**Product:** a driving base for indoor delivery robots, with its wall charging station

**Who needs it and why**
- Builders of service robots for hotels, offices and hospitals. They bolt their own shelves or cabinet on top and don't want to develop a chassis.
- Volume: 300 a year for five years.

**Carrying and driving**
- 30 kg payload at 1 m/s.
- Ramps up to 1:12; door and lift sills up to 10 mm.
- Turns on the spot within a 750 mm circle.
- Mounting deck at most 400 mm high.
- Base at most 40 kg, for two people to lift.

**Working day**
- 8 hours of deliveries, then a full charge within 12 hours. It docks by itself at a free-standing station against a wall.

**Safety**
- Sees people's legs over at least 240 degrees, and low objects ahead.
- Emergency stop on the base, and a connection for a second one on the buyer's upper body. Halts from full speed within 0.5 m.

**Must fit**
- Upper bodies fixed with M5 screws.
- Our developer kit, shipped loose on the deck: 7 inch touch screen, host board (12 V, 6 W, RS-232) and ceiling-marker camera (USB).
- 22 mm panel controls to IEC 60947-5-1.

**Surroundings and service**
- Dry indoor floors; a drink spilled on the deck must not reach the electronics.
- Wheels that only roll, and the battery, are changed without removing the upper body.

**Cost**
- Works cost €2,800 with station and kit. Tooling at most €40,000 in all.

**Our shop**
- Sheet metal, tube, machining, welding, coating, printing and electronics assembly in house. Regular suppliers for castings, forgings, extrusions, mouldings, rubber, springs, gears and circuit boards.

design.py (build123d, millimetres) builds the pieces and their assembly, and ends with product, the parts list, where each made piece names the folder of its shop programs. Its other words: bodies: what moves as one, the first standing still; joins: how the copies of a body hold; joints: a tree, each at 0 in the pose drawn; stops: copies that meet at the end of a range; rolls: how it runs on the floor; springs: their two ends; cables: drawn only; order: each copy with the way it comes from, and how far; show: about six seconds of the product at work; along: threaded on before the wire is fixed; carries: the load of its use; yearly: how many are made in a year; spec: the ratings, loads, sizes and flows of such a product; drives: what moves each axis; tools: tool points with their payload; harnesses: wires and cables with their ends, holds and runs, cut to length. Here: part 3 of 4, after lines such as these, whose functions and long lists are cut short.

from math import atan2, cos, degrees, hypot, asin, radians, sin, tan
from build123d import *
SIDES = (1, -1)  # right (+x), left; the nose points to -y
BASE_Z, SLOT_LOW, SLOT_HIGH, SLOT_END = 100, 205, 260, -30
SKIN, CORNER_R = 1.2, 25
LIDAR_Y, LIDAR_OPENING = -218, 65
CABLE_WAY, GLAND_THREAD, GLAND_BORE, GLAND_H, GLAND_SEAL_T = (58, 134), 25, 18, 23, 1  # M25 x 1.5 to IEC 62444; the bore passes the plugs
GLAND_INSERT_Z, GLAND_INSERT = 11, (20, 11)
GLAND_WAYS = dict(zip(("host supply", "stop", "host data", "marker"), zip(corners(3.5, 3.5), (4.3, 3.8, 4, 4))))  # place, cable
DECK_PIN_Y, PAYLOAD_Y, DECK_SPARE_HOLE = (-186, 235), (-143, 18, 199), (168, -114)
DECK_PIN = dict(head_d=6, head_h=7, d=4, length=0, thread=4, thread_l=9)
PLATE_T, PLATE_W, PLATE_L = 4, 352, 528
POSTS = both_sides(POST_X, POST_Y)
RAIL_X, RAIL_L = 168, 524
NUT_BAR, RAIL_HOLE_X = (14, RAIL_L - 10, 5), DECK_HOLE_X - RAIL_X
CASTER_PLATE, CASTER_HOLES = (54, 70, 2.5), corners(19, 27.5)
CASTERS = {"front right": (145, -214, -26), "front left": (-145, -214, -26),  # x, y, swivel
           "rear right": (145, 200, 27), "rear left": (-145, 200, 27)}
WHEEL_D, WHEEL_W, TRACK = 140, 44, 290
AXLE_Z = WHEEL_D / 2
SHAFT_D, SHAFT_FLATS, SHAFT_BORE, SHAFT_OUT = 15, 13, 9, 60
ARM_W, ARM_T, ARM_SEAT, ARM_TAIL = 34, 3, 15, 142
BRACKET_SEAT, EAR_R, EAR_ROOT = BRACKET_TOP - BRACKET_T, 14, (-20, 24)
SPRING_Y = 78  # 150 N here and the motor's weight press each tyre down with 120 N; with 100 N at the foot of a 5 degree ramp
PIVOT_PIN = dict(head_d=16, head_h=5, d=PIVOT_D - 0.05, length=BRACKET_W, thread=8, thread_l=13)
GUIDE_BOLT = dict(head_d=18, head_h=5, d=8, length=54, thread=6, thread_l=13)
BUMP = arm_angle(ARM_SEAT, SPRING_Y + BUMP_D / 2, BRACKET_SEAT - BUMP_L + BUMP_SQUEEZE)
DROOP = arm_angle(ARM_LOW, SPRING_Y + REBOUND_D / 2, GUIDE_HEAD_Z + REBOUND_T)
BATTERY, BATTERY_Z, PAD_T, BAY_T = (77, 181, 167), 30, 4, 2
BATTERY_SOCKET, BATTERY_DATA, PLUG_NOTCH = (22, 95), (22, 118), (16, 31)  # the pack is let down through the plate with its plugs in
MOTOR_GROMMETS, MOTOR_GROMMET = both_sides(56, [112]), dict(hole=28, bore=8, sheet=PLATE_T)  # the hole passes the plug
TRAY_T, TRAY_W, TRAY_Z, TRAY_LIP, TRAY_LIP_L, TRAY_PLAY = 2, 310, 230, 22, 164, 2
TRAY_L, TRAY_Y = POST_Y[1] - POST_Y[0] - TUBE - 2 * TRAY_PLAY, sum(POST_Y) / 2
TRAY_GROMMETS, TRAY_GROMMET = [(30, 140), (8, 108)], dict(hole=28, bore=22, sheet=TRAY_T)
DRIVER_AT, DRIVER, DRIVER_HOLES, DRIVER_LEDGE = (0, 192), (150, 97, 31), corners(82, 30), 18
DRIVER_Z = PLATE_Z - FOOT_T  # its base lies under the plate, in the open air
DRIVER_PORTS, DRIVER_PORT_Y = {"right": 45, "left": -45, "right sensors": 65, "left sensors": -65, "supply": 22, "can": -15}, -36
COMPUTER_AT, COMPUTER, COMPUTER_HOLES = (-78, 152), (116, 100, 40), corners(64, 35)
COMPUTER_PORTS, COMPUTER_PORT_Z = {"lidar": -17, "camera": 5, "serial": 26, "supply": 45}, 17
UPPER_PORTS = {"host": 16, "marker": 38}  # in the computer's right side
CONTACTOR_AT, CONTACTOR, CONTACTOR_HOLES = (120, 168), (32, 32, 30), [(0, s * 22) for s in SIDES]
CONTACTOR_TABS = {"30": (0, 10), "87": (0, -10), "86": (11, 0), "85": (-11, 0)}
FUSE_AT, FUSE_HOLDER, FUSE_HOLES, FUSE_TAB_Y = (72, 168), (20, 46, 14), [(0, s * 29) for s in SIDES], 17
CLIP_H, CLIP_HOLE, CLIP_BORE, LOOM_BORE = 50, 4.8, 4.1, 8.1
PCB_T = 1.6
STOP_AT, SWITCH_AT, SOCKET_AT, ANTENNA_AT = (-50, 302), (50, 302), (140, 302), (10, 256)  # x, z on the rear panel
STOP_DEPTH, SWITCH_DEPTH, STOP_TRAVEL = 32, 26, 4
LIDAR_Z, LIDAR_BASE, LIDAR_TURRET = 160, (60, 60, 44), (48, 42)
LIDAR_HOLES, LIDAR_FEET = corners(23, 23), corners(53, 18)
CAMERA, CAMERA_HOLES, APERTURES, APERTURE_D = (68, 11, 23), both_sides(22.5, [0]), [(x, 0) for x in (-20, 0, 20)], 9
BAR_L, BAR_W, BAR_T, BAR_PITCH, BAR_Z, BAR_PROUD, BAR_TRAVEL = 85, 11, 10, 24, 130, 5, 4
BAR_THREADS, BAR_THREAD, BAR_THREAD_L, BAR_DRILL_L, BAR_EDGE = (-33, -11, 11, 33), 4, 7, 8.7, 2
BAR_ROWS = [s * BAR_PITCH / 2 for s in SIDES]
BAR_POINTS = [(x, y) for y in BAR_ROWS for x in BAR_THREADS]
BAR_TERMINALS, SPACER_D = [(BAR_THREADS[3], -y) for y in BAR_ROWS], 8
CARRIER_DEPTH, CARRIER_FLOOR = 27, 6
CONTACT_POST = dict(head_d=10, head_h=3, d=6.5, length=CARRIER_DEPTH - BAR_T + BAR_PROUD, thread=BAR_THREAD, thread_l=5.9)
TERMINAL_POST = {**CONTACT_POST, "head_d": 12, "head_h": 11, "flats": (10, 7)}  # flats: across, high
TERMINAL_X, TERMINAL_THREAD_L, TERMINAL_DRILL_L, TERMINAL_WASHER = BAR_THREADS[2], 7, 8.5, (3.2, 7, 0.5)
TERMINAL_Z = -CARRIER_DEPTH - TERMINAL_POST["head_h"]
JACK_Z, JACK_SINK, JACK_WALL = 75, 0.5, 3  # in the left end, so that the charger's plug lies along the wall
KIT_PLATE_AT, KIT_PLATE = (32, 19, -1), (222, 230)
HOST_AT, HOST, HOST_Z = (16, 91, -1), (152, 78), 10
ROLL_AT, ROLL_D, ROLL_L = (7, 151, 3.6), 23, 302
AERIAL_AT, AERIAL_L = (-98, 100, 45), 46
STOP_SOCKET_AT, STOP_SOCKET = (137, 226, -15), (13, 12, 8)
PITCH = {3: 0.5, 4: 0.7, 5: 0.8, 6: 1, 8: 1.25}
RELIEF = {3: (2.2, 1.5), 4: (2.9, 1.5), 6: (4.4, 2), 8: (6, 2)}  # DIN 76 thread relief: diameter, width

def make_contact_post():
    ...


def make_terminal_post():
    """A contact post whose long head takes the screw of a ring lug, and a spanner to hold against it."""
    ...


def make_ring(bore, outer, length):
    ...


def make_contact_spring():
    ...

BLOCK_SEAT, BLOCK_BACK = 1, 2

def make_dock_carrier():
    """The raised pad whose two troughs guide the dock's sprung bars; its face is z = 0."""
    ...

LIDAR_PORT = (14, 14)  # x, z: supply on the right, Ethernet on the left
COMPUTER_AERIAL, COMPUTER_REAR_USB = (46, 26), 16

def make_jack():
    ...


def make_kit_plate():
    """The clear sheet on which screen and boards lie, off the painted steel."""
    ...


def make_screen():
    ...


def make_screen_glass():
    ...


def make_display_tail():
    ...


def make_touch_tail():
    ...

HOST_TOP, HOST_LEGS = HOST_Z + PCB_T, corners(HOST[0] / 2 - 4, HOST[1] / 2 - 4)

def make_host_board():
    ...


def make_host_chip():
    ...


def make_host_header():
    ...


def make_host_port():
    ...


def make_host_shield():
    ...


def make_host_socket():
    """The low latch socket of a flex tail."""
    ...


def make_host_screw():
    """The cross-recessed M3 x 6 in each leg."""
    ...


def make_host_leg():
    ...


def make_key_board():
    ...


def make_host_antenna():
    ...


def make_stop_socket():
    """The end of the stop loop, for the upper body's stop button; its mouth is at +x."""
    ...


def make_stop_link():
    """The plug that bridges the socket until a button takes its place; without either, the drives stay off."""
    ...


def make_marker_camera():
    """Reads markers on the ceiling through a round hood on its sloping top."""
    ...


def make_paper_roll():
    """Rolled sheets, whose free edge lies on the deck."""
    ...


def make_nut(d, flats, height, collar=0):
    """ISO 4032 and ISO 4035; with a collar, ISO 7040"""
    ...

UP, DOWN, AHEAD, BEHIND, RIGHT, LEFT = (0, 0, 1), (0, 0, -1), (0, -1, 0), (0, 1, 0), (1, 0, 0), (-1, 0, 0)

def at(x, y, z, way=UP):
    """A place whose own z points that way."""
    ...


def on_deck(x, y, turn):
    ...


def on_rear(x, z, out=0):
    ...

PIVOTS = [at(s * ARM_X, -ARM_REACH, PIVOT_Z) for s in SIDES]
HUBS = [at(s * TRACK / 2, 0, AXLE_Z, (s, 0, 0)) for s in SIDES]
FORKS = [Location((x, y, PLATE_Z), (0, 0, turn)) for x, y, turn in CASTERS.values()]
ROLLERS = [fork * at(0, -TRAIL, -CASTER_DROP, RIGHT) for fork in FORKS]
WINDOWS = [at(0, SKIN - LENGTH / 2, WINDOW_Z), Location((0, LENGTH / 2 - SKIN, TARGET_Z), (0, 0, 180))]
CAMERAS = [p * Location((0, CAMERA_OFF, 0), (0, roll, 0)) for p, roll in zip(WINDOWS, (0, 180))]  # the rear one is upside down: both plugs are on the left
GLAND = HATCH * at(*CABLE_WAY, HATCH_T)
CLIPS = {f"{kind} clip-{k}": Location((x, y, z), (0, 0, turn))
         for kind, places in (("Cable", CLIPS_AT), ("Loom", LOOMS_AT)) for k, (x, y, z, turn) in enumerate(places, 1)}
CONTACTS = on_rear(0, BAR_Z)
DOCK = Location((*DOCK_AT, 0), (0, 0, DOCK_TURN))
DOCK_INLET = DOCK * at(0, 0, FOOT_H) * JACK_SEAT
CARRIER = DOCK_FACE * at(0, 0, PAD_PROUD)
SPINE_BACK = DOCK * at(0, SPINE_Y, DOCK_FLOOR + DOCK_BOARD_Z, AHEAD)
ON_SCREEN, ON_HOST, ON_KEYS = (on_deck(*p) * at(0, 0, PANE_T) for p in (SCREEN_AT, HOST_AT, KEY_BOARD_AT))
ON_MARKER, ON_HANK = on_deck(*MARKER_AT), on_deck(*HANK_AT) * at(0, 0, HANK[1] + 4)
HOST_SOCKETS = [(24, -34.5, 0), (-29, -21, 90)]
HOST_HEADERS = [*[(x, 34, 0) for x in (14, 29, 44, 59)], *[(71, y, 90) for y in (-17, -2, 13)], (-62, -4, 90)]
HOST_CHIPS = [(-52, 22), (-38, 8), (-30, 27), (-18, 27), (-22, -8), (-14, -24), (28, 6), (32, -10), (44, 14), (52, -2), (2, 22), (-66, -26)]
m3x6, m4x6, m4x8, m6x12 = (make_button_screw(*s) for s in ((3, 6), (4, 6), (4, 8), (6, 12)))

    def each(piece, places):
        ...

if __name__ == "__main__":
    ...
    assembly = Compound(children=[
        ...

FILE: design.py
        CARRIER * make_dock_carrier(),  # Dock carrier-1
        *each(make_contact_spring(), [CARRIER * at(x, y, CARRIER_FLOOR - CARRIER_DEPTH) for x, y in BAR_POINTS]),  # Contact spring
        *each(make_contact_post(), [CARRIER * at(x, y, -CARRIER_DEPTH, DOWN) for x, y in BAR_POINTS if x != TERMINAL_X]),  # Contact post
        *each(make_terminal_post(), [CARRIER * at(TERMINAL_X, y, -CARRIER_DEPTH, DOWN) for y in BAR_ROWS]),  # Terminal post
        *each(make_ring(*TERMINAL_WASHER), [CARRIER * at(TERMINAL_X, y, TERMINAL_Z, DOWN) for y in BAR_ROWS]),  # Terminal washer
        *each(m3x6, [CARRIER * at(TERMINAL_X, y, TERMINAL_Z - TERMINAL_WASHER[2], DOWN) for y in BAR_ROWS]),  # Terminal screw
        DOCK_INLET * make_jack(),  # Dock jack-1
        DOCK_INLET * at(0, 0, -JACK_WALL, DOWN) * make_nut(8, 13, 4),  # Jack nut-1

        on_deck(*KIT_PLATE_AT) * make_kit_plate(),  # Kit plate-1
        ON_SCREEN * make_screen(),  # Screen-1
        ON_SCREEN * make_screen_glass(),  # Screen glass-1
        ON_SCREEN * make_display_tail(),  # Display tail-1
        ON_SCREEN * make_touch_tail(),  # Touch tail-1
        ON_HOST * make_host_board(),  # Host board-1
        *each(make_host_leg(), [ON_HOST * at(x, y, 0) for x, y in HOST_LEGS]),  # Host leg
        *each(make_host_screw(), [ON_HOST * at(x, y, HOST_TOP) for x, y in HOST_LEGS]),  # Host screw
        *each(make_host_socket(), [ON_HOST * Location((x, y, HOST_TOP), (0, 0, turn)) for x, y, turn in HOST_SOCKETS]),  # Host socket
        *each(make_host_header(), [ON_HOST * Location((x, y, HOST_TOP), (0, 0, turn)) for x, y, turn in HOST_HEADERS]),  # Host header
        *each(make_host_chip(), [ON_HOST * at(x, y, HOST_TOP) for x, y in HOST_CHIPS]),  # Host chip
        *each(make_host_shield(), [ON_HOST * Location((x, y, HOST_TOP), (0, 0, 40)) for x, y in ((0, -10), (12, 0))]),  # Host shield
        ON_HOST * at(52, -31, HOST_TOP) * make_host_port(),  # Host port-1
        on_deck(*AERIAL_AT) * make_host_antenna(),  # Host antenna-1
        on_deck(*STOP_SOCKET_AT) * make_stop_socket(),  # Stop socket-1
        on_deck(*STOP_SOCKET_AT) * make_stop_link(),  # Stop link-1
        ON_KEYS * make_key_board(),  # Key board-1
        ON_KEYS * at(0, 0, PCB_T) * make_host_header(),  # Key header-1
        ON_MARKER * make_marker_camera(),  # Marker camera-1
        on_deck(*ROLL_AT) * make_paper_roll(),  # Paper roll-1
    ])


# ---------------------------------------------------------------- the product
def n(piece, count, first=1):
    """The names of count copies."""
    return [f"{piece}-{k}" for k in range(first, first + count)]


def spot(place, x=0, y=0, z=0):
    return [round(v, 2) for v in (place * Location((x, y, z))).position]


def heading(place, way=UP):
    return [round(v, 5) for v in (place * Location(way)).position - place.position]


def put(copies, way=UP, travel=30):
    return {"put": [copies] if isinstance(copies, str) else copies, "from": list(way), "travel": travel}


def group(name, first, *steps):
    return {"group": name, "steps": [{"put": [first]}, *steps]}


def female(d, points, top, bottom):
    return [{"male": False, "d": d, "pitch": PITCH[d], "from": [x, y, top], "to": [x, y, bottom]} for x, y in points]


def male(length, thread, thread_l, **_):
    return [{"male": True, "d": thread, "pitch": PITCH[thread], "from": [0, 0, -length - RELIEF[thread][1]], "to": [0, 0, -length - thread_l]}]


def fine(d, length, pitch=1):
    """A panel fitting's thread from z = 0: outside if it runs down, a nut's if it runs up."""
    return [{"male": length < 0, "d": d, "pitch": pitch, "from": [0, 0, 0], "to": [0, 0, length]}]


def unit(name, finish, grams, material=None, **more):
    return {"bought": name, "finish": finish, "grams": grams, **({"material": material} if material else {}), **more}


WHITE, BLACK, ZINC, DOCK_GREY, DARK = "#eef0e9 paint", "#1b1b20 paint", "zinc steel", "#8fa3a0 plastic", "#17181c plastic"
DC01, S235, ALU, BAR_STEEL = "steel DC01", "mild steel S235", "aluminium 5052-H32", "free-cutting steel 11SMnPb30"
MADE = {
    (DC01, WHITE): ["Shell wrap", "Nose", "Slot floor", "Rear panel", "Shell rib", "Deck", "Hatch ledge", "Hatch"],
    (DC01, BLACK): ["Wheel guard", "Battery tray", "Battery strap", "Dock spine"],
    (S235, BLACK): ["Base plate", "Sill", "Sensor plate", "Post", "Post cap", "Tray lug", "Cross beam", "Deck rail", "Nut bar", "Gusset"],
    (S235, ZINC): ["Suspension bracket", "Pivot ear", "Swing arm", "Pivot sleeve", "Dock ballast"],
    ("steel C45", ZINC): ["Axle cap"],
    (BAR_STEEL, ZINC): ["Pivot pin", "Guide bolt", "Deck pin"],
    (ALU, "aluminium"): ["Electronics tray", "Lidar bracket", "Camera bracket"],
    ("aluminium 6061-T6", "aluminium"): ["Axle block"],
    ("spring steel", "blackened steel"): ["Suspension spring", "Contact spring"],
    ("acrylic", DARK): ["Camera window", "Dock window"],
    ("acrylic", "clear"): ["Kit plate"],
    ("foam", "black rubber"): ["Battery pad", "End pad", "Hatch gasket", "Deck seal", "Lidar collar", "Light seal"],
    ("rubber EPDM", "dark grey rubber"): ["Dock pad"],
    ("FR4", "green plastic"): ["Power board", "Controller board", "Brake board", "Dock board"],
    ("copper", "copper"): ["Contact bar"],
    ("brass C360", "brass"): ["Contact post", "Terminal post"],
    ("PA12", DARK): ["Contact block"],
    ("ABS", DOCK_GREY): ["Dock foot", "Dock housing", "Dock cap", "Dock carrier"],
}
# The robot's own screws that have no locknut go in with medium thread locker, except those that carry current.
STANDARD = {
    "ISO7380 M3x6": ["Camera screw", "Lidar screw", "Board screw", "Brake board screw", "Dock board screw", "Cap screw", "Terminal screw"],
    "DIN137 M3": ["Terminal washer"], "ISO2338 4x10": ["Axle dowel"], "STANDOFF M3x10": ["Long standoff"],
    "ISO7380 M4x6": ["Guard screw", "Bay screw", "Strap screw", "Driver screw", "Sensor screw"],
    "ISO7380 M4x8": ["Bar screw", "Unit screw", "Block screw", "Tray screw", "Sensor plate screw"], "ISO7380 M4x10": ["Shell screw"],
    "ISO7380 M6x12": ["Bracket screw"], "ISO4017 M6x12": ["Caster bolt"],
    "ISO4762 M4x16": ["Dock screw"], "ISO4762 M6x10": ["Frame screw"], "ISO4762 M5x30": ["Clamp screw"],
    "CLINCH M6": ["Chassis nut"], "ISO7040 M6": ["Guide nut"], "ISO7040 M8": ["Pivot nut"], "ISO7089 M8": ["Pivot washer"],
    "ISO4035 M8x1": ["Jack nut"], "JACK 5.5x2.1": ["Dock jack"], "FOOT 20x13": ["Wall buffer"],
    "CLINCH M4": ["Shell nut", "Unit nut", "Block nut"], "STANDOFF M3x8": ["Standoff", "Dock standoff", "Cap standoff"],
}
HUB = "hub servo motor 5.5 inch, 24 V 150 W, 3 N m (9 peak), 270 rpm, Hall sensors and 4096-count encoder"
CASTER = "swivel plate castor 75 x 24, TPR tread, 50 kg"
LIDAR = "2D time-of-flight lidar with brushless scan motor, 270 degrees, 12 V 2 W, Ethernet"
STOP = "latching emergency stop switch 22 mm, normally closed, 24 V 3 A"
SWITCH = "rotary main switch 22 mm, 32 V 30 A"
DISPLAY = "7 inch touch display with flex tails"
HOST_UNIT = "Android host board 12 V 6 W"
KEYS = "key and microphone module"
GLAND_UNIT = "cable gland M25 x 1.5, IP65, with slit four-hole insert"
STOP_PAIR = "JST YL 2 inline socket with latched bridging plug"
pieces = {
    **{name: {"folder": name.lower().replace(" ", "_"), "material": material, "finish": finish}
       for (material, finish), names in MADE.items() for name in names},
    **{name: {"bought": standard} for standard, names in STANDARD.items() for name in names},
    "Hatch screw": unit("ISO 7046 countersunk screw M3x6", "blackened steel", 0.4, "steel",
                        threads=[{"male": True, "d": 3, "pitch": 0.5, "from": [0, 0, -1.3], "to": [0, 0, -6]}]),
    "Shell washer": unit("heavy wide washer 4.3 x 14 x 2", ZINC, 2.2, "steel"),
    "Weld stud": unit("ISO 13918 weld stud PT M4x8", "steel", 0.9, S235,
                      threads=[{"male": True, "d": 4, "pitch": PITCH[4], "from": [0, 0, -1], "to": [0, 0, -8]}]),

    "Stud nut": unit("DIN 6923 serrated flange nut M4", ZINC, 1.3, "steel", threads=fine(4, 4.6, PITCH[4])),
    "Hub shaft": unit(HUB, "steel", 95), "Hub stator": unit(HUB, "steel", 600), "Hub winding": unit(HUB, "copper", 330),
    "Hub encoder": unit(HUB, "green plastic", 10), "Hub bearing inner": unit(HUB, "steel", 10), "Hub bearing outer": unit(HUB, "steel", 20),
    "Hub magnets": unit(HUB, "steel", 280), "Hub drum": unit(HUB, "aluminium", 300), "Hub cover": unit(HUB, "aluminium", 110),
    "Hub tyre": unit(HUB, "black rubber", 250, "rubber"),
    "Caster plate": unit(CASTER, BLACK, 120), "Caster fork": unit(CASTER, BLACK, 150), "Caster axle": unit(CASTER, "chrome", 40),
    "Caster hub": unit(CASTER, "#e4e6e2 plastic", 30), "Caster tyre": unit(CASTER, "#484c4c rubber", 55, "rubber"),
    "Thread guard": unit(CASTER, "#85898a plastic", 3),
    "Pivot bush": unit("flanged plain bearing bush 10 x 12 x 10, iglidur G", "dark grey plastic", 1, "PA6"),
    "Bump stop": unit("polyurethane buffer sleeve 16 x 32 for an 8 mm rod, 95 Shore A", "#c98a2b rubber", 6, "rubber"),
    "Droop washer": unit("rubber washer 18 x 3 for an 8 mm rod", "black rubber", 1, "rubber"),
    "Motor grommet": unit("slit rubber grommet 8 x 28", "black rubber", 6, "rubber"),
    "Hatch gland": unit(GLAND_UNIT, DARK, 14, "PA6", threads=fine(GLAND_THREAD, -8, 1.5)), "Gland insert": unit(GLAND_UNIT, "black rubber", 3, "rubber"),
    "Gland seal": unit("EPDM sealing washer M25, 1.2 thick", "black rubber", 0.5, "rubber EPDM"),
    "Gland nut": unit("gland locknut M25 x 1.5", DARK, 3, "PA6", threads=fine(GLAND_THREAD, 6, 1.5)),
    "Tray grommet": unit("rubber grommet 22 x 28", "black rubber", 3, "rubber"),
    "Cable clip": unit("push-in stand-off cable clip for 3 to 5 mm, 50 high", "white plastic", 1.2, "PA6"),
    "Loom clip": unit("push-in stand-off cable clip for 8 mm, 50 high", "white plastic", 1.5, "PA6"),
    "Edge trim": unit("rubber edge trim for 2 mm sheet", "black rubber", 3, "rubber"),
    "Battery": unit("LiFePO4 battery pack 25.6 V 18 Ah, 8S3P of 32700 cells, with BMS protection, thermistor and charge gauge on CAN", "#27569b plastic", 4000),
    "Motor driver": unit("two-channel hub servo driver 24 V, 2 x 15 A, CAN", "#30333a paint", 430, "aluminium"),
    "Computer": unit("fanless navigation computer 12 V 12 W", "#4a4e55 paint", 560, "aluminium"),
    "Contactor": unit("power relay 24 V coil, 40 A contact", DARK, 45),
    "Fuse holder": unit("blade fuse holder with 15 A 32 V fuse", DARK, 25),
    "Lidar": unit(LIDAR, DARK, 150, threads=female(3, LIDAR_HOLES, 0, 6)), "Lidar turret": unit(LIDAR, DARK, 18), "Lidar mirror": unit(LIDAR, "chrome", 12),
    "Depth camera": unit("infrared depth camera, USB 5 V 2 W", DARK, 45,
                         threads=[{"male": False, "d": 3, "pitch": 0.5, "from": [x, 0, 0], "to": [x, -6, 0]} for x, _ in CAMERA_HOLES]),
    "Stop switch": unit(STOP, "yellow plastic", 35, threads=fine(22, -8)), "Stop button": unit(STOP, "red plastic", 10),
    "Main switch": unit(SWITCH, DARK, 35, threads=fine(22, -8)), "Switch knob": unit(SWITCH, DARK, 5),
    "Charge socket": unit("GX16 2-pin panel socket, 7 A", "chrome", 12, threads=fine(16, -8)),
    "Antenna": unit("stub WiFi antenna with SMA bulkhead", DARK, 8, threads=fine(6.35, -8, 0.706)),
    "Panel nut": unit("panel nut M22 x 1", "chrome", 5, "brass", threads=fine(22, 3)),
    "Socket nut": unit("panel nut M16 x 1", "chrome", 3, "brass", threads=fine(16, 3)),
    "Antenna nut": unit("SMA nut 1/4-36", "brass", 0.5, "brass", threads=fine(6.35, 2, 0.706)),
    "Terminal spacer": unit("brass spacer 4.3 x 8 x 3", "brass", 0.9, "brass"),
    "Reflector": unit("self-adhesive retro-reflective tape 16 x 30", "white plastic", 0.2),
    "Screen": unit(DISPLAY, "#7f8891 paint", 110), "Screen glass": unit(DISPLAY, "#8fa0a0 plastic", 40),
    "Display tail": unit(DISPLAY, "#b5701c plastic", 0.5, flexible=True), "Touch tail": unit(DISPLAY, "#c9a04a plastic", 0.4, flexible=True),
    "Host board": unit(HOST_UNIT, "#2c7a55 plastic", 45), "Host leg": unit(HOST_UNIT, "chrome", 1.5, threads=female(3, [(0, 0)], HOST_Z, HOST_Z - 6)),
    "Host header": unit(HOST_UNIT, "#ece8d8 plastic", 0.5), "Host chip": unit(HOST_UNIT, DARK, 0.3),
    "Host shield": unit(HOST_UNIT, "aluminium", 1), "Host port": unit(HOST_UNIT, "steel", 3),
    "Host socket": unit(HOST_UNIT, "#ece8d8 plastic", 0.3), "Host screw": unit(HOST_UNIT, "chrome", 0.5, threads=fine(3, -6, PITCH[3])),
    "Key board": unit(KEYS, "#2c7a55 plastic", 5), "Key header": unit(KEYS, "#ece8d8 plastic", 0.5),
    "Host antenna": unit("flat WiFi antenna", DARK, 1),
    "Stop socket": unit(STOP_PAIR, "#ece8d8 plastic", 1), "Stop link": unit(STOP_PAIR, "#ece8d8 plastic", 0.7),
    "Marker camera": unit("ceiling marker camera, USB 5 V 2 W", "#23252a plastic", 180),
    "Paper roll": unit("rolled paper manual", "#f4f4f8 plastic", 25, "card", prop=True),
}
for name, sizes in (("Pivot pin", PIVOT_PIN), ("Guide bolt", GUIDE_BOLT), ("Deck pin", DECK_PIN), ("Contact post", CONTACT_POST),
                    ("Terminal post", TERMINAL_POST)):
    pieces[name]["threads"] = male(**sizes)
pieces["Contact bar"]["threads"] = female(BAR_THREAD, [(x, 0) for x in BAR_THREADS], 0, BAR_THREAD_L)
pieces["Nut bar"]["threads"] = female(4, [(RAIL_HOLE_X, y) for y in DECK_PIN_Y], NUT_BAR[2] / 2, -NUT_BAR[2] / 2)

bodies = {"chassis": ["Base plate-1"], "lidar rotor": ["Lidar mirror-1"], "stop button": ["Stop button-1"], "switch knob": ["Switch knob-1"]}
joints = [
    {"name": "scan", "type": "hinge", "on": "chassis", "moves": "lidar rotor", "at": [0, LIDAR_Y, LIDAR_Z + LIDAR_BASE[2]], "axis": UP},
    {"name": "stop", "type": "slide", "on": "chassis", "moves": "stop button", "at": spot(on_rear(*STOP_AT)), "axis": AHEAD,
     "range": [0, STOP_TRAVEL], "holds_by": ["Stop switch-1", "Stop button-1"]},
    {"name": "main switch", "type": "hinge", "on": "chassis", "moves": "switch knob", "at": spot(on_rear(*SWITCH_AT)), "axis": AHEAD,
     "range": [0, 90], "holds_by": ["Main switch-1", "Switch knob-1"]},
]
# The controller keeps to 1 m/s and speeds up at 1 m/s2 at most; the empty robot's front casters would lift from 2 m/s2.
# Stopped, switched off or without supply, the brake boards short the hub motors' windings: loaded, it halts from 1 m/s in about 0.4 m.
# The motors have no parking brake, so it can still be pushed slowly, and creeps down a 1:12 ramp at about 0.25 m/s.
# The rigid casters take the payload, so the loaded robot mounts 5 mm from rest on tile; a 10 mm sill is taken rolling forward, at 0.5 m/s.
drives = [{"joint": "scan", "by": ["Lidar-1", "Lidar mirror-1"], "rated": 0.005, "peak": 0.01, "speed": 3600}]
stops, springs, wheels, drive_steps, caster_steps, bar_steps = [], [], [], [], [], []

PLATE_CLIPS, TRAY_CLIPS = ([name for name, place in CLIPS.items() if place.position.Z == z] for z in (BASE_Z, TRAY_Z))
HOST_PARTS = ["Host port-1", *n("Host header", len(HOST_HEADERS)), *n("Host chip", len(HOST_CHIPS)), *n("Host shield", 2), *n("Host socket", 2)]

# Tubes and plates are MIG welded, the shell is TIG welded and ground flush, ledge and ribs are spot welded, studs are welded by capacitor discharge.
joins = [
    *[[part, "Base plate-1", "weld"] for part in n("Post", 4) + n("Sill", 2)],
    *[[f"Sill-{k // 2 + 1}", post, "weld"] for k, post in enumerate(n("Post", 4))],
    *[[f"Nut bar-{k}", f"Deck rail-{k}", "weld"] for k in (1, 2)],
    ["Shell rib-1", "Nose-1", "weld"], ["Shell rib-2", "Rear panel-1", "weld"],
    *[[f"{part}-{k}", f"Post-{k}", "weld"] for part in ("Post cap", "Tray lug") for k in (1, 2, 3, 4)],
    *[[beam, rail, "weld"] for beam in n("Cross beam", 2) for rail in n("Deck rail", 2)],
    *[[f"Gusset-{2 * r + b - 2}", tube, "weld"] for r in (1, 2) for b in (1, 2) for tube in (f"Deck rail-{r}", f"Cross beam-{b}")],
    *[[panel, "Shell wrap-1", "weld"] for panel in ("Nose-1", "Slot floor-1", "Rear panel-1")],
    ["Nose-1", "Slot floor-1", "weld"], ["Hatch ledge-1", "Deck-1", "weld"],
    *[join for k, wall in enumerate(("Shell wrap-1", "Rear panel-1"), 1) for join in (
        [f"Camera window-{k}", wall, "glue"], [f"Light seal-{k}", f"Depth camera-{k}", "glue"], *([stud, wall, "weld"] for stud in n("Weld stud", 2, 2 * k - 1)))],
    ["Hatch gasket-1", "Hatch-1", "glue"], ["Deck seal-1", "Deck-1", "glue"], ["Lidar collar-1", "Slot floor-1", "glue"],
    *[[nut, "Shell wrap-1", "press"] for nut in n("Shell nut", 6)],
    *[[nut, "Rear panel-1", "press"] for nut in n("Shell nut", 2, 7) + n("Block nut", 2)],
    *[[part, "Electronics tray-1", "press"] for part in n("Unit nut", 8) + n("Standoff", 8) + TRAY_CLIPS],
    *[[part, "Base plate-1", "press"] for part in n("Chassis nut", 24) + n("Long standoff", 8) + PLATE_CLIPS],
    *[[part, "Dock spine-1", "press"] for part in n("Dock standoff", 4) + n("Cap standoff", 2)],
    *[[part, "Dock window-1", "glue"] for part in n("Reflector", 3)],
    *[[part, "Dock housing-1", "glue"] for part in ("Dock window-1", "Dock carrier-1", *n("Wall buffer", 2))],
    ["Dock pad-1", "Dock foot-1", "glue"],
    *[[pad, holder, "glue"] for pad, holder in zip(n("Battery pad", 3), ("Battery tray-1", "Battery tray-1", "Battery strap-1"))],
    *[[pad, "Battery tray-1", "glue"] for pad in n("End pad", 2)],
    *[[part, "Host board-1", "solder"] for part in HOST_PARTS],
    *[[loose, "Hatch-1", "rests"] for loose in ("Kit plate-1", "Marker camera-1", "Paper roll-1", "Host antenna-1", "Stop socket-1")],
    *[[loose, "Kit plate-1", "rests"] for loose in ("Screen-1", *n("Host leg", 4), "Key board-1")],
]

for k, (name, s, pivot) in enumerate(zip(("right", "left"), SIDES, PIVOTS), 1):
    arm, wheel, swing, pair = f"{name} arm", f"{name} wheel", f"{name} suspension", 2 * k - 1
    stator = [f"Hub {part}-{k}" for part in ("shaft", "stator", "winding", "encoder")] + n("Hub bearing inner", 2, pair)
    rotor = [f"Hub {part}-{k}" for part in ("drum", "magnets", "cover", "tyre")] + n("Hub bearing outer", 2, pair)
    bodies[arm] = [*(f"{part}-{k}" for part in ("Swing arm", "Pivot sleeve", "Axle block", "Axle cap")),
                   *n("Pivot bush", 2, pair), *n("Axle dowel", 2, pair), *n("Clamp screw", 2, pair), *stator]
    bodies[wheel] = rotor
    joins += [[f"Pivot sleeve-{k}", f"Swing arm-{k}", "weld"], *[[ear, f"Suspension bracket-{k}", "weld"] for ear in n("Pivot ear", 2, pair)],
              *[[f"{rubber}-{k}", f"Guide bolt-{k}", "press"] for rubber in ("Bump stop", "Droop washer")],
              *[[dowel, f"Axle block-{k}", "press"] for dowel in n("Axle dowel", 2, pair)],
              *[[bush, f"Pivot sleeve-{k}", "press"] for bush in n("Pivot bush", 2, pair)]]
    joints += [{"name": swing, "type": "hinge", "on": "chassis", "moves": arm, "at": spot(pivot), "axis": RIGHT, "range": [DROOP, BUMP]},
               {"name": f"{name} drive", "type": "hinge", "on": arm, "moves": wheel, "at": [s * TRACK / 2, 0, AXLE_Z], "axis": RIGHT}]
    stops += [{"joint": swing, "at": BUMP, "between": [f"Swing arm-{k}", f"Bump stop-{k}"]},
              {"joint": swing, "at": DROOP, "between": [f"Swing arm-{k}", f"Droop washer-{k}"]}]
    springs.append({"copy": f"Suspension spring-{k}", "from": ["chassis", spot(pivot, 0, SPRING_Y, BRACKET_SEAT)], "to": [arm, spot(pivot, 0, SPRING_Y, ARM_SEAT)]})
    drives.append({"joint": f"{name} drive", "by": [f"Hub stator-{k}", f"Hub magnets-{k}"], "rated": 3, "peak": 9, "speed": 270 * 6, "brake": False})
    wheels.append([f"{name} drive", f"Hub tyre-{k}"])
    drive_steps += [
        group(f"{name} bracket", f"Suspension bracket-{k}", put(n("Pivot ear", 2, pair), DOWN)),
        group(f"{name} block", f"Axle block-{k}", put(n("Axle dowel", 2, pair), DOWN)),
        group(f"{name} drive module", f"Swing arm-{k}", put(f"Pivot sleeve-{k}", RIGHT, 40),
              put(f"Pivot bush-{pair}", RIGHT), put(f"Pivot bush-{pair + 1}", LEFT), put(f"@{name} block", UP, 40),
              put(stator + rotor, UP, 100), put(f"Axle cap-{k}"), put(n("Clamp screw", 2, pair), DOWN, 40),
              put(f"Suspension spring-{k}"), put(f"Bump stop-{k}"), put(f"@{name} bracket", UP, 130),
              put(f"Pivot pin-{k}", (s, 0, 0), 110), put(f"Pivot washer-{k}", (-s, 0, 0)), put(f"Pivot nut-{k}", (-s, 0, 0)),
              put(f"@{name} guide", DOWN, 80), put(f"Guide nut-{k}")),
        put(f"@{name} drive module", DOWN, 80)]
    drive_steps.insert(0, group(f"{name} guide", f"Guide bolt-{k}", put(f"Droop washer-{k}", UP, 75)))

for k, (name, fork, roller) in enumerate(zip(CASTERS, FORKS, ROLLERS), 1):
    bodies[f"{name} fork"] = [f"Caster fork-{k}", f"Caster axle-{k}"]
    bodies[f"{name} roller"] = [f"Caster hub-{k}", f"Caster tyre-{k}", *n("Thread guard", 2, 2 * k - 1)]
    joints += [{"name": f"{name} swivel", "type": "hinge", "on": "chassis", "moves": f"{name} fork", "at": spot(fork, z=-10), "axis": UP},
               {"name": f"{name} caster", "type": "hinge", "on": f"{name} fork", "moves": f"{name} roller", "at": spot(roller), "axis": heading(roller)}]
    joins += [[guard, f"Caster hub-{k}", "press"] for guard in n("Thread guard", 2, 2 * k - 1)]
    wheels.append([f"{name} caster", f"Caster tyre-{k}"])
    caster_steps.append(put([f"Caster plate-{k}", *bodies[f"{name} fork"], *bodies[f"{name} roller"]], DOWN))

DOCK_OUT, DOCK_IN = heading(CARRIER), heading(CARRIER, DOWN)
for k, (name, row) in enumerate(zip(("upper bar", "lower bar"), BAR_ROWS)):
    copy, posts, coils = f"Contact bar-{k + 3}", [*n("Contact post", 3, 3 * k + 1), f"Terminal post-{k + 1}"], n("Contact spring", 4, 4 * k + 1)
    bodies[name] = [copy, *posts, f"Terminal washer-{k + 1}", f"Terminal screw-{k + 1}"]
    joints.append({"name": name, "type": "slide", "on": "chassis", "moves": name, "at": spot(CARRIER, 0, row), "axis": DOCK_IN, "range": [0, BAR_TRAVEL]})
    stops += [{"joint": name, "at": 0, "between": [posts[0], "Dock carrier-1"]}, {"joint": name, "at": BAR_TRAVEL, "between": [copy, "Dock carrier-1"]}]
    springs += [{"copy": coil, "from": ["chassis", spot(CARRIER, x, row, CARRIER_FLOOR - CARRIER_DEPTH)], "to": [name, spot(CARRIER, x, row, BAR_PROUD - BAR_T)]}
                for coil, x in zip(coils, BAR_THREADS)]
    bar_steps += [put(coils, DOCK_OUT), put(copy, DOCK_OUT), put(posts, DOCK_IN, 40)]

SPINE_OUT = heading(SPINE_BACK)
order = [
    {"put": ["Base plate-1"]}, put(n("Chassis nut", 24)), put(n("Long standoff", 8), DOWN), put(n("Post", 4)), put(n("Sill", 2), UP, 240),
    put(n("Post cap", 4)), put(n("Tray lug", 4), UP, 120),
    *caster_steps,
    *[{"put": n("Caster bolt", 16)[k::4], "path": [[0, 0, -12.5], [2 * x, 2 * y, 0], [0, 0, -90]]} for k, (x, y) in enumerate(CASTER_HOLES)],
    *drive_steps, put(n("Bracket screw", 8), DOWN, 100), put(n("Wheel guard", 2), DOWN, 100), put(n("Guard screw", 8), DOWN),
    group("strap", "Battery strap-1", put("Battery pad-3", DOWN, 110)), put("@strap", UP, 240), put(n("Strap screw", 2)),
    put("Battery-1", DOWN, 200), group("bay", "Battery tray-1", put(n("Battery pad", 2) + n("End pad", 2), UP, 90)),
    put("@bay", DOWN, 100), put(n("Bay screw", 4), DOWN),
    put("Motor driver-1", DOWN, 130), put(n("Driver screw", 4), DOWN), put(n("Brake board", 2)), put(n("Brake board screw", 8)),
    put(n("Motor grommet", 2) + PLATE_CLIPS),
    group("lidar", "Lidar bracket-1", put(["Lidar-1", "Lidar turret-1", "Lidar mirror-1"]), put(n("Lidar screw", 4), DOWN, 70)),
    group("sensors", "Sensor plate-1", put("@lidar", UP, 60), put(n("Sensor screw", 4))),
    put("@sensors", DOWN, 250), put(n("Sensor plate screw", 4), DOWN),
    group("tray", "Electronics tray-1", put(n("Unit nut", 8) + n("Standoff", 8), DOWN), put([*n("Tray grommet", 2), "Edge trim-1", *TRAY_CLIPS]),
          put(["Computer-1", "Contactor-1", "Fuse holder-1", "Power board-1", "Controller board-1"]), put(n("Unit screw", 8) + n("Board screw", 8))),
    put("@tray", UP, 160), put(n("Tray screw", 4)),
    group("nose", "Nose-1", put("Shell rib-1")),
    group("rear", "Rear panel-1", put(n("Shell nut", 2, 7)), put([*n("Block nut", 2), "Shell rib-2", *n("Weld stud", 2, 3)], AHEAD)),
    *[group(f"{name} camera", f"Depth camera-{k}", put(f"Light seal-{k}", out), put(f"Camera bracket-{k}", back), put(n("Camera screw", 2, 2 * k - 1), back))
      for k, name, out, back in ((1, "front", AHEAD, BEHIND), (2, "rear", BEHIND, AHEAD))],
    group("shell", "Shell wrap-1", put(n("Shell nut", 6)), put(n("Weld stud", 2), BEHIND),
          put("Slot floor-1", UP, 160), put("@nose", UP, 100), put("@rear", BEHIND), put("Camera window-1", BEHIND), put("Camera window-2", AHEAD),
          put("Lidar collar-1", DOWN),
          put("@front camera", BEHIND), put(n("Stud nut", 2), BEHIND), put("@rear camera", AHEAD), put(n("Stud nut", 2, 3), AHEAD),
          put(["Stop switch-1", "Stop button-1"], BEHIND, 50), put(["Main switch-1", "Switch knob-1"], BEHIND, 50),
          put(["Charge socket-1", "Antenna-1", "Contact block-1"], BEHIND), put(n("Block screw", 2) + n("Contact bar", 2), BEHIND),
          put([*n("Panel nut", 2), "Socket nut-1", "Antenna nut-1"], AHEAD, 50), put(n("Terminal spacer", 2), AHEAD), put(n("Bar screw", 8), AHEAD)),
    put("@shell", UP, 240), put(n("Shell washer", 8), DOWN, 5), put(n("Shell screw", 8), DOWN, 14),
    group("top frame", "Deck rail-1", put(n("Cross beam", 2), LEFT), put("Deck rail-2", LEFT), put(n("Gusset", 4)), put(n("Nut bar", 2), BEHIND, RAIL_L)),
    put("@top frame"), put(n("Frame screw", 4), UP, 40),
    group("deck", "Deck-1", put("Hatch ledge-1", DOWN), put("Deck seal-1", DOWN)), put("@deck"), put(n("Deck pin", 4)),
    group("hatch", "Hatch-1", put("Hatch gasket-1", DOWN), put("Gland seal-1"), put(["Hatch gland-1", "Gland insert-1"]), put("Gland nut-1", DOWN)),
    put("@hatch"), put(n("Hatch screw", 4)),
    put(["Paper roll-1", "Kit plate-1"]), put(["Marker camera-1", "Host antenna-1"]), put(["Stop socket-1", "Stop link-1"]), put(["Key board-1", "Key header-1"]),
    put(["Host board-1", *n("Host leg", 4), *n("Host screw", 4), *HOST_PARTS]),
    put(["Screen-1", "Screen glass-1", "Display tail-1", "Touch tail-1"]),
    group("dock contacts", "Dock carrier-1", *bar_steps, put(n("Terminal washer", 2), DOCK_IN), put(n("Terminal screw", 2), DOCK_IN)),
    group("dock target", "Dock window-1", put(n("Reflector", 3), DOCK_IN)),
    group("dock electronics", "Dock spine-1", put(n("Dock standoff", 4), heading(SPINE_BACK, DOWN)), put(n("Cap standoff", 2), SPINE_OUT),
          put("Dock board-1", SPINE_OUT), put(n("Dock board screw", 4), SPINE_OUT)),
    group("dock", "Dock foot-1", put(["Dock ballast-1", "Dock pad-1"], DOWN, 50), put("Dock housing-1"), put("@dock electronics", UP, 180),
          put(n("Dock screw", 4), UP, 190), put("Dock jack-1", heading(DOCK_INLET)), put("Jack nut-1", heading(DOCK_INLET, DOWN), 15),
          put("@dock contacts", DOCK_OUT), put("@dock target", DOCK_IN, 10), put("Dock cap-1"),
          put(n("Cap screw", 2) + n("Wall buffer", 2), heading(DOCK, BEHIND))),
    put("@dock", BEHIND),  # set down on the floor
]

# Supply rails
#   25.6 V battery, 15 A fuse, main switch: 12 A without end, 16 A for seconds
#   25.6 V drives, behind the contactor: both channels of the motor driver, 5 A each; 15 A peak in the phases, at low speed
#   25.6 V stop loop, 1 A fuse: the coils of contactor and brake boards, 0.15 A, and the driver's precharge through 10 ohms
#   12 V, 3 A, power board U1: computer, lidar, host;  5 V, power board U2: controller;  5 V USB: the three cameras
#   29.2 V, 3 A charge: dock bars or socket, through the power board's diodes to the battery's side of the main switch
# Hub motors, Hall sensors and encoders: motor driver, by the two motor leads, whose phases pass the brake boards.
#   All of that way bears the 15 A peak without end: MR60 (30 A) at the driver, Mega-Fit (20 A) and 16 A relays on the brake boards.
# Driver: controller J2, by the CAN lead. Battery's gauge: controller J5, on the same bus. Inertial sensor: on the controller.
# RS-232: pin 1 sends and pin 2 receives on controller J3, computer and host, so both leads are crossed.
# Stop loop: the rear button on power board J4 and the upper body's on J10, in series with the coils on J5 and J11. Opened, it cuts
#   the driver's supply, parts the motors from the driver and shorts their windings; the computer stays on.
# Lidar: computer (Ethernet) and power board J6. Front, rear and marker cameras: computer (USB). Host: computer (RS-232) and power board J9.
def end(on, by, place, point, out, row=None, **more):
    """A harness end on a unit, in that unit's own coordinates."""
    return {"on": on, "by": by, "at": spot(place, *point), "out": heading(place, out), **({"row": heading(place, row)} if row else {}), **more}


def socket(board, ref, keyed=None):
    return {"board": f"{board} board-1", "ref": ref, **({"keyed": keyed} if keyed else {})}


def driver_port(port, by, **more):
    return end("Motor driver-1", by, at(*DRIVER_AT, DRIVER_Z), (DRIVER_PORTS[port], DRIVER_PORT_Y, DRIVER_LEDGE), UP, RIGHT, **more)


def computer_port(port, by, **more):
    return end("Computer-1", by, at(*COMPUTER_AT, TRAY_Z), (COMPUTER_PORTS[port], -COMPUTER[1] / 2, COMPUTER_PORT_Z), AHEAD, RIGHT, **more)


def upper_port(port, by, **more):
    return end("Computer-1", by, at(*COMPUTER_AT, TRAY_Z), (COMPUTER[0] / 2, UPPER_PORTS[port], COMPUTER_PORT_Z), RIGHT, BEHIND, **more)


def lidar_port(s, by):
    return end("Lidar-1", by, at(0, LIDAR_Y, LIDAR_Z), (s * LIDAR_PORT[0], LIDAR_BASE[1] / 2, LIDAR_PORT[1]), BEHIND, RIGHT)


def camera_port(k):
    return end(f"Depth camera-{k}", "USB-C", CAMERAS[k - 1], (-CAMERA[0] / 2, -CAMERA[1] / 2, 0), LEFT, UP)


def contactor_tab(tab):
    return end("Contactor-1", "spade 6.3", at(*CONTACTOR_AT, TRAY_Z), (*CONTACTOR_TABS[tab], CONTACTOR[2] + 1), UP, RIGHT)


def fuse_tab(s):
    return end("Fuse holder-1", "spade 6.3", at(*FUSE_AT, TRAY_Z), (0, s * FUSE_TAB_Y, FUSE_HOLDER[2] + 1), UP, RIGHT)


def panel_tab(on, by, where, x, depth):
    return end(on, by, on_rear(*where), (x, 0, -depth), DOWN, RIGHT, after="@shell")


def post_tie(k, x, y, z, along):
    return {"tie": f"Post-{k}", "at": [POSTS[k - 1][0] + x, POSTS[k - 1][1] + y, z], "along": along}


TAPED, ON_MOUNT = 2.2, 4.5  # from a wall to the middle of a cable under tape, and on a self-adhesive mount


def panel_tape(x, z):
    return {"by": "tape", "on": "Rear panel-1", "at": spot(on_rear(x, z, -SKIN - TAPED)), "along": UP}


def floor_tape(x, y):
    return {"by": "tape", "on": "Slot floor-1", "at": [x, y, SLOT_LOW - SKIN - ON_MOUNT], "along": BEHIND}


def clip(k, kind="Cable"):
    copy = f"{kind} clip-{k}"
    return {"by": copy, "at": spot(CLIPS[copy], z=CLIP_H), "along": heading(CLIPS[copy], BEHIND)}


def host_header(k, by="JST PH 4"):
    x, y, turn = HOST_HEADERS[k - 1]
    return end(f"Host header-{k}", by, ON_HOST, (x, y, HOST_TOP + 8), UP, BEHIND if turn else RIGHT, keyed="labelled")


def hank(centre, turn, half_length, half_height, start, stop, pitch):
    """Points along upright oval coils, from the angle start to stop; 0 is their bottom."""
    place = Location(centre, (0, 0, turn))
    return [spot(place, half_length * sin(radians(a)), pitch * (a - start) / 360, -half_height * cos(radians(a)))
            for a in range(start, stop, 30 if stop > start else -30)]


def lead(name, after, first, second, way, wires=(), cable=None, holds=None, **style):
    """A harness of one run from end a to end b; a wire is (net, pin at a, pin at b, size and colour, amps)."""
    run = ["a", *way, "b"]
    return {"name": name, "after": after, "ends": {"a": first, "b": second}, "holds": holds or {},
            "runs": [{"via": run, **style}],
            "wires": [[net, f"a.{a}", f"b.{b}", size, amps] for net, a, b, size, amps in wires],
            "cables": [{**cable, "from": "a", "to": "b"}] if cable else []}


def upper_lead(way, first, second, inside, outside, **cable):
    """A cable from under the hatch, through its own hole of the gland, to the kit on the deck."""
    place, d = GLAND_WAYS[way]
    gland = {"by": "Gland insert-1", "at": spot(GLAND, *place, GLAND_INSERT_Z + GLAND_INSERT[1] / 2), "along": UP, "after": "@hatch"}
    return {**lead(f"Upper {way} cable", "Deck pin-1", first, second, [], cable={**cable, "d": d}, holds={"gland": gland}),
            "runs": [["a", *inside, "gland"], {"via": ["gland", 0, *outside, "b"], "dressed": True}]}


def four_cores(use, d):
    cores = zip(("+", "A", "B", "GND"), ("red", "white", "green", "black"))
    return {"kind": "4x0.2 cable", "d": d, "cores": [[f"{use} {net}", str(k), str(k), colour, 0.4] for k, (net, colour) in enumerate(cores, 1)]}


PHASE, PHASE_AMPS, SIGNAL = "AWG16 silicone", 15, "AWG26 flex"
MOTOR_WIRES = [*[[net, a, b, f"{PHASE} {colour}", PHASE_AMPS] for net, a, b, colour in (
                   ("U", "motor.1", "brake.6", "yellow"), ("U_DRIVE", "brake.3", "driver.1", "yellow"),
                   ("V", "motor.2", "brake.4", "green"), ("V_DRIVE", "brake.1", "driver.2", "green"),
                   ("W", "motor.3", "brake.5", "blue"), ("W", "brake.2", "driver.3", "blue"))],
               *[[net, f"motor.{pin + 3}", f"sensors.{pin}", f"{SIGNAL} {colour}", 0.05] for pin, (net, colour) in enumerate(
                   (("sensor 5V", "red"), ("sensor GND", "black"), ("Hall A", "yellow"), ("Hall B", "green"), ("Hall C", "blue"),
                    ("encoder A", "white"), ("encoder B", "grey")), 1)]]
CAN_WIRES = [("CANH", 1, 1, "AWG22 yellow", 0.05), ("CANL", 2, 2, "AWG22 green", 0.05), ("GND", 3, 3, "AWG22 black", 0.05)]
SHAFT_PINS = [(r * cos(radians(a)), r * sin(radians(a))) for r, a in [(1.7, 120 * k) for k in range(3)] + [(3.7, 51 * k) for k in range(7)]]
CAMERA_CABLE = {"kind": "USB cable", "d": 4, "amps": 0.4}
TRAY_FITTED = "Tray screw-2"

harnesses = [
    *[{"name": f"{name.title()} motor lead", "after": "Motor grommet-1",
       "ends": {"motor": end(f"Hub shaft-{k}", "lead", hub, (0, 0, -SHAFT_OUT), DOWN,
                             pins={str(i): spot(hub, x, y, -SHAFT_OUT) for i, (x, y) in enumerate(SHAFT_PINS, 1)}),
                "brake": {"board": f"Brake board-{k}", "ref": "J1", "keyed": "by reach", "fitted_in_place": True},
                "driver": driver_port(name, "MR60", keyed="by reach", fitted_in_place=True),
                "sensors": driver_port(f"{name} sensors", "Micro-Fit 2x4", keyed="by reach", fitted_in_place=True)},  # the plugs go on once the wires are through the shaft
       "holds": {"grommet": {"by": f"Motor grommet-{k}", "at": [*MOTOR_GROMMETS[k - 1], BASE_Z - PLATE_T / 2], "along": UP},
                 "fork": {"at": [s * 58, 114, 136], "along": UP}},
       "runs": [{"via": ["motor", 155, [s * 62, 10, AXLE_Z], [s * 55, 45, AXLE_Z - 4], [s * 56, 90, AXLE_Z], "grommet", 40, "fork"], "cover": "braid"},
                ["fork", 85, [s * 70, 100, 170], "brake"], ["fork", 90, [s * 52, 136, 164], "driver"], ["fork", 85, [s * 64, 136, 158], "sensors"]],
       "wires": MOTOR_WIRES}
      for k, (name, s, hub) in enumerate(zip(("right", "left"), SIDES, HUBS), 1)],
    {"name": "Main power", "after": TRAY_FITTED,
     "ends": {"battery": end("Battery-1", "XT60", at(0, 0, BATTERY_Z), (BATTERY_SOCKET[0], BATTERY[1] / 2, BATTERY_SOCKET[1]), BEHIND, UP, keyed="male"),
              "driver": driver_port("supply", "XT60", keyed="female"), "board": socket("Power", "J1"),
              "fuse_in": fuse_tab(-1), "fuse_out": fuse_tab(1), "relay_in": contactor_tab("30"), "relay_out": contactor_tab("87"),
              "switch_in": panel_tab("Main switch-1", "spade 6.3", SWITCH_AT, -7, SWITCH_DEPTH + 1),
              "switch_out": panel_tab("Main switch-1", "spade 6.3", SWITCH_AT, 7, SWITCH_DEPTH + 1)},
     "holds": {"below": {"at": [*TRAY_GROMMETS[0], 200], "along": UP}, "clip": clip(1, "Loom")},
     "runs": [["battery", 135, [28, 130, 122], [38, 128, 146], [34, 110, 168], "below"],  # both have the slack to be let down and unplugged
              ["driver", 120, [22, 180, 146], [26, 178, 172], "below"], {"via": ["below", 100, [*TRAY_GROMMETS[0], 255], "clip"], "cover": "braid"},
              ["clip", 42, [70, 142, 282], "fuse_in"], ["clip", 100, [78, 150, 294], [74, 178, 284], "fuse_out"],
              ["clip", 115, [90, 150, 298], [114, 172, 304], "relay_in"], ["clip", 155, [36, 146, 286], [52, 162, 298], [102, 158, 302], "relay_out"],
              ["clip", 80, [76, 126, 284], [66, 104, 274], "board"],
              ["clip", 120, [72, 146, 304], [48, 190, 306], "switch_in"], ["clip", 125, [80, 146, 310], [60, 192, 306], "switch_out"]],
     "wires": [["BAT+", "battery.1", "fuse_in.1", "AWG14 silicone red", 12], ["FUSED", "fuse_out.1", "switch_in.1", "AWG14 silicone red", 12],
               ["VBAT", "switch_out.1", "relay_in.1", "AWG14 silicone red", 10], ["VBAT", "switch_out.1", "board.1", "AWG16 silicone red", 3],
               ["FUSED", "fuse_out.1", "board.3", "AWG16 silicone brown", 3],
               ["DRIVE+", "relay_out.1", "driver.1", "AWG14 silicone orange", 10], ["DRIVE+", "relay_out.1", "board.4", "AWG16 silicone orange", 0.1],
               ["GND", "battery.2", "driver.2", "AWG14 silicone black", 10], ["GND", "battery.2", "board.2", "AWG16 silicone black", 3]]},
    {"name": "Contactor coil", "after": TRAY_FITTED,
     "ends": {"board": socket("Power", "J5", "red housing"), "plus": contactor_tab("86"), "minus": contactor_tab("85")}, "holds": {"clip": clip(1)},
     "runs": [{"via": ["board", 80, [138, 82, 274], "clip"], "cover": "twisted"}, ["clip", 75, [136, 156, 298], "plus"], ["clip", 115, [128, 146, 312], [110, 162, 308], "minus"]],
     "wires": [["COIL_P", "board.1", "plus.1", "AWG22 red", 0.1], ["COIL_N", "board.3", "minus.1", "AWG22 blue", 0.1]]},
    {"name": "Brake coils", "after": TRAY_FITTED,
     "ends": {"board": socket("Power", "J11"), **{name: {"board": f"Brake board-{k}", "ref": "J2", "keyed": "by reach"} for k, name in ((1, "right"), (2, "left"))}},
     "holds": {"right_post": post_tie(1, 12, 0, 195, UP), "lip": {"by": "tape", "on": "Electronics tray-1", "at": [10, TRAY_Y - TRAY_L / 2 - 2, 218], "along": RIGHT},
               "left_post": post_tie(3, 12, 0, 190, UP)},
     "runs": [{"via": via, "cover": "twisted"} for via in (
         ["board", 120, [118, 4, 270], [114, -14, 250], "right_post", 120, [112, 6, 166], [84, 34, 150], "right"],
         ["board", 165, [104, 8, 278], [66, -4, 256], [44, -6, 224], "lip", 120, [-66, -10, 218], "left_post", 105, [-88, 6, 160], [-86, 34, 148], "left"])],
     "wires": [["COIL_P", "board.1", "right.1", "AWG22 red", 0.04], ["COIL_N", "board.5", "right.2", "AWG22 blue", 0.04],
               ["COIL_P", "board.2", "left.1", "AWG22 red", 0.04], ["COIL_N", "board.4", "left.2", "AWG22 blue", 0.04]]},
    lead("Controller lead", TRAY_FITTED, socket("Power", "J8"), socket("Controller", "J1"), [65, [34, 36, 272]],
         [(net, i, i, f"AWG24 {colour}", 0.2) for i, (net, colour) in enumerate(
             (("+5V", "red"), ("GND", "black"), ("ENABLE", "yellow"), ("STOP_S", "white"), ("VBAT_S", "green"), ("DOCK_S", "blue"), ("DRIVE_S", "orange")), 1)]),
    lead("CAN lead", TRAY_FITTED, socket("Controller", "J2", "white housing"), driver_port("can", "JST XH 3"),
         [170, [7, 96, 266], [*TRAY_GROMMETS[1], TRAY_Z], [-16, 104, 170], "clip", 85, [-20, 160, 164], [-16, 170, 146]],
         CAN_WIRES, cover="twisted", holds={"clip": clip(7)}),
    lead("Battery data lead", TRAY_FITTED, socket("Controller", "J5", "same pins as the driver's"),  # the pack's CAN port is isolated
         end("Battery-1", "JST XH 3", at(0, 0, BATTERY_Z), (BATTERY_DATA[0], BATTERY[1] / 2, BATTERY_DATA[1]), BEHIND, UP, keyed="same pins as the driver's"),
         [215, [0, 98, 272], [11, 112, TRAY_Z], [6, 124, 180], [6, 122, 146]], CAN_WIRES, cover="twisted"),
    lead("Serial lead", TRAY_FITTED, socket("Controller", "J3", "blue housing"), computer_port("serial", "pluggable 3.81 3", keyed="by reach"), [76, [-42, 58, 268], [-52, 72, 252]],
         [("TXD>computer RXD", 1, 2, "AWG24 white", 0.01), ("RXD>computer TXD", 2, 1, "AWG24 green", 0.01), ("GND", 4, 3, "AWG24 black", 0.01)], cover="twisted"),
    lead("Computer supply", TRAY_FITTED, socket("Power", "J7", "same pins as the lidar's"), computer_port("supply", "barrel"), [135, [30, 70, 280], [-14, 62, 266]],
         [("+12V", 1, 1, "AWG22 red", 1), ("GND", 4, 2, "AWG22 black", 1)], cover="twisted"),
    lead("Lidar supply", TRAY_FITTED, lidar_port(1, "Micro-Fit 2x1"),
         socket("Power", "J6", "same pins as the computer's"), [115, "clip", 120, [84, -36, 160], "tie", 108, [86, -12, 256], [84, 6, 268]],
         cable={"kind": "2x0.25 cable", "d": 3.4, "cores": [["+12V", "1", "1", "red", 0.2], ["GND", "2", "4", "black", 0.2]]},
         holds={"clip": clip(6), "tie": post_tie(1, -12, 0, 205, UP)}),
    lead("Lidar data", TRAY_FITTED, lidar_port(-1, "RJ45"), computer_port("lidar", "RJ45"), [100, "first", 105, "second", 150, [-90, 44, 206]],
         cable={"kind": "Cat6", "d": 4.3, "amps": 0.05}, holds={"first": clip(8), "second": clip(9)}),
    # The cameras' cables are fitted on the bench; they come and go with the shell, and part at the computer.
    lead("Front camera cable", "Stud nut-1", camera_port(1), computer_port("camera", "USB-A", after="@shell"),
         [50, "wall", 72, "nose", 83, "floor", 83, "slot", 182, [-52, -20, 210], [-53, -14, 240], [-60, 10, 262], [-71, 48, 251]], cable=CAMERA_CABLE,
         holds={"wall": {"by": "tape", "on": "Shell wrap-1", "at": spot(WINDOWS[0], -85, ON_MOUNT, 32), "along": UP},
                "nose": floor_tape(-85, -215), "floor": floor_tape(-68, -135), "slot": floor_tape(-52, -55)}),
    lead("Rear camera cable", "Stud nut-3", camera_port(2),
         end("Computer-1", "USB-A", at(*COMPUTER_AT, TRAY_Z), (COMPUTER_REAR_USB, COMPUTER[1] / 2, COMPUTER_PORT_Z), BEHIND, RIGHT, after="@shell"),
         [130, [-88, 258, 208], [-84, 256, 240]], cable=CAMERA_CABLE),
    lead("Antenna cable", "@shell", end("Computer-1", "SMA", at(*COMPUTER_AT, TRAY_Z), (COMPUTER_AERIAL[0], COMPUTER[1] / 2 + 4, COMPUTER_AERIAL[1]), BEHIND),
         end("Antenna-1", "lead", on_rear(*ANTENNA_AT), (0, 0, -10), DOWN), [75, [-12, 240, 272]], cable={"kind": "coax", "d": 1.8, "amps": 0.01}),
    {"name": "Stop loop", "after": "@shell",
     "ends": {"board": socket("Power", "J4", "in series with the upper body's"),
              **{tab: panel_tab("Stop switch-1", "spade 4.8", STOP_AT, x, STOP_DEPTH + 1) for tab, x in (("in", 7), ("out", -7))}},
     "holds": {"first": clip(2), "second": clip(3), "fork": {"at": [-48, 190, 300], "along": BEHIND}},
     "runs": [{"via": ["board", 135, [124, 86, 276], [70, 84, 284], "first", 70, "second", 75, "fork"], "cover": "twisted"}, ["fork", 40, "in"], ["fork", 40, "out"]],
     "wires": [["STOP_A", "board.1", "in.1", "AWG22 yellow", 0.25], ["STOP_B", "board.2", "out.1", "AWG22 yellow", 0.25]]},
    lead("Socket lead", "@shell", {**panel_tab("Charge socket-1", "solder", SOCKET_AT, 0, 15), "pitch": 6}, socket("Power", "J3", "same pins as the dock's"),
         [60, "clip", 145, [150, 150, 290], [138, 114, 292], [120, 103, 278]],
         [("SOCKET", 1, 1, "AWG20 silicone red", 3), ("GND", 2, 3, "AWG20 silicone black", 3)], cover="twisted", holds={"clip": clip(4)}),

    # Its lugs go under the bars' screws on the bench; it comes and goes with the shell, and parts at the board's plug.
    {"name": "Contact lead", "after": "Bar screw-4",
     "ends": {"board": {**socket("Power", "J2", "same pins as the socket's"), "after": "@shell"},
              **{pole: end(f"Bar screw-{k}", "ring M4", CONTACTS, (x, y, -BLOCK_BACK), RIGHT, DOWN) for pole, k, (x, y) in zip(("plus", "minus"), (4, 8), BAR_TERMINALS)}},
     "holds": {"low": panel_tape(76, 170), "high": panel_tape(76, 250), "clip": {**clip(5), "after": "@shell"}},
     "runs": [["plus", 49, "low"], ["minus", 70, "low"], {"via": ["low", 85, "high", 110, [78, 236, 280], "clip", 100, [92, 112, 276], "board"], "cover": "twisted"}],
     "wires": [["DOCK", "plus.1", "board.1", "AWG20 silicone red", 3], ["GND", "minus.1", "board.3", "AWG20 silicone black", 3]]},
    # The jack is bought with its leads; their housing goes on once they are through wall and nut, outside the carrier's opening.
    lead("Dock inlet", "Jack nut-1", end("Dock jack-1", "lead", DOCK_INLET, (0, 0, -13), DOWN, BEHIND, pitch=4), {**socket("Dock", "J1"), "fitted_in_place": True},
         [150, spot(DOCK, -74, 0, 100), spot(DOCK, -60, -12, 122), spot(DOCK, -42, -18, 90)],
         [("CHARGER", 1, 1, "AWG20 silicone red", 3), ("GND", 2, 2, "AWG20 silicone black", 3)]),
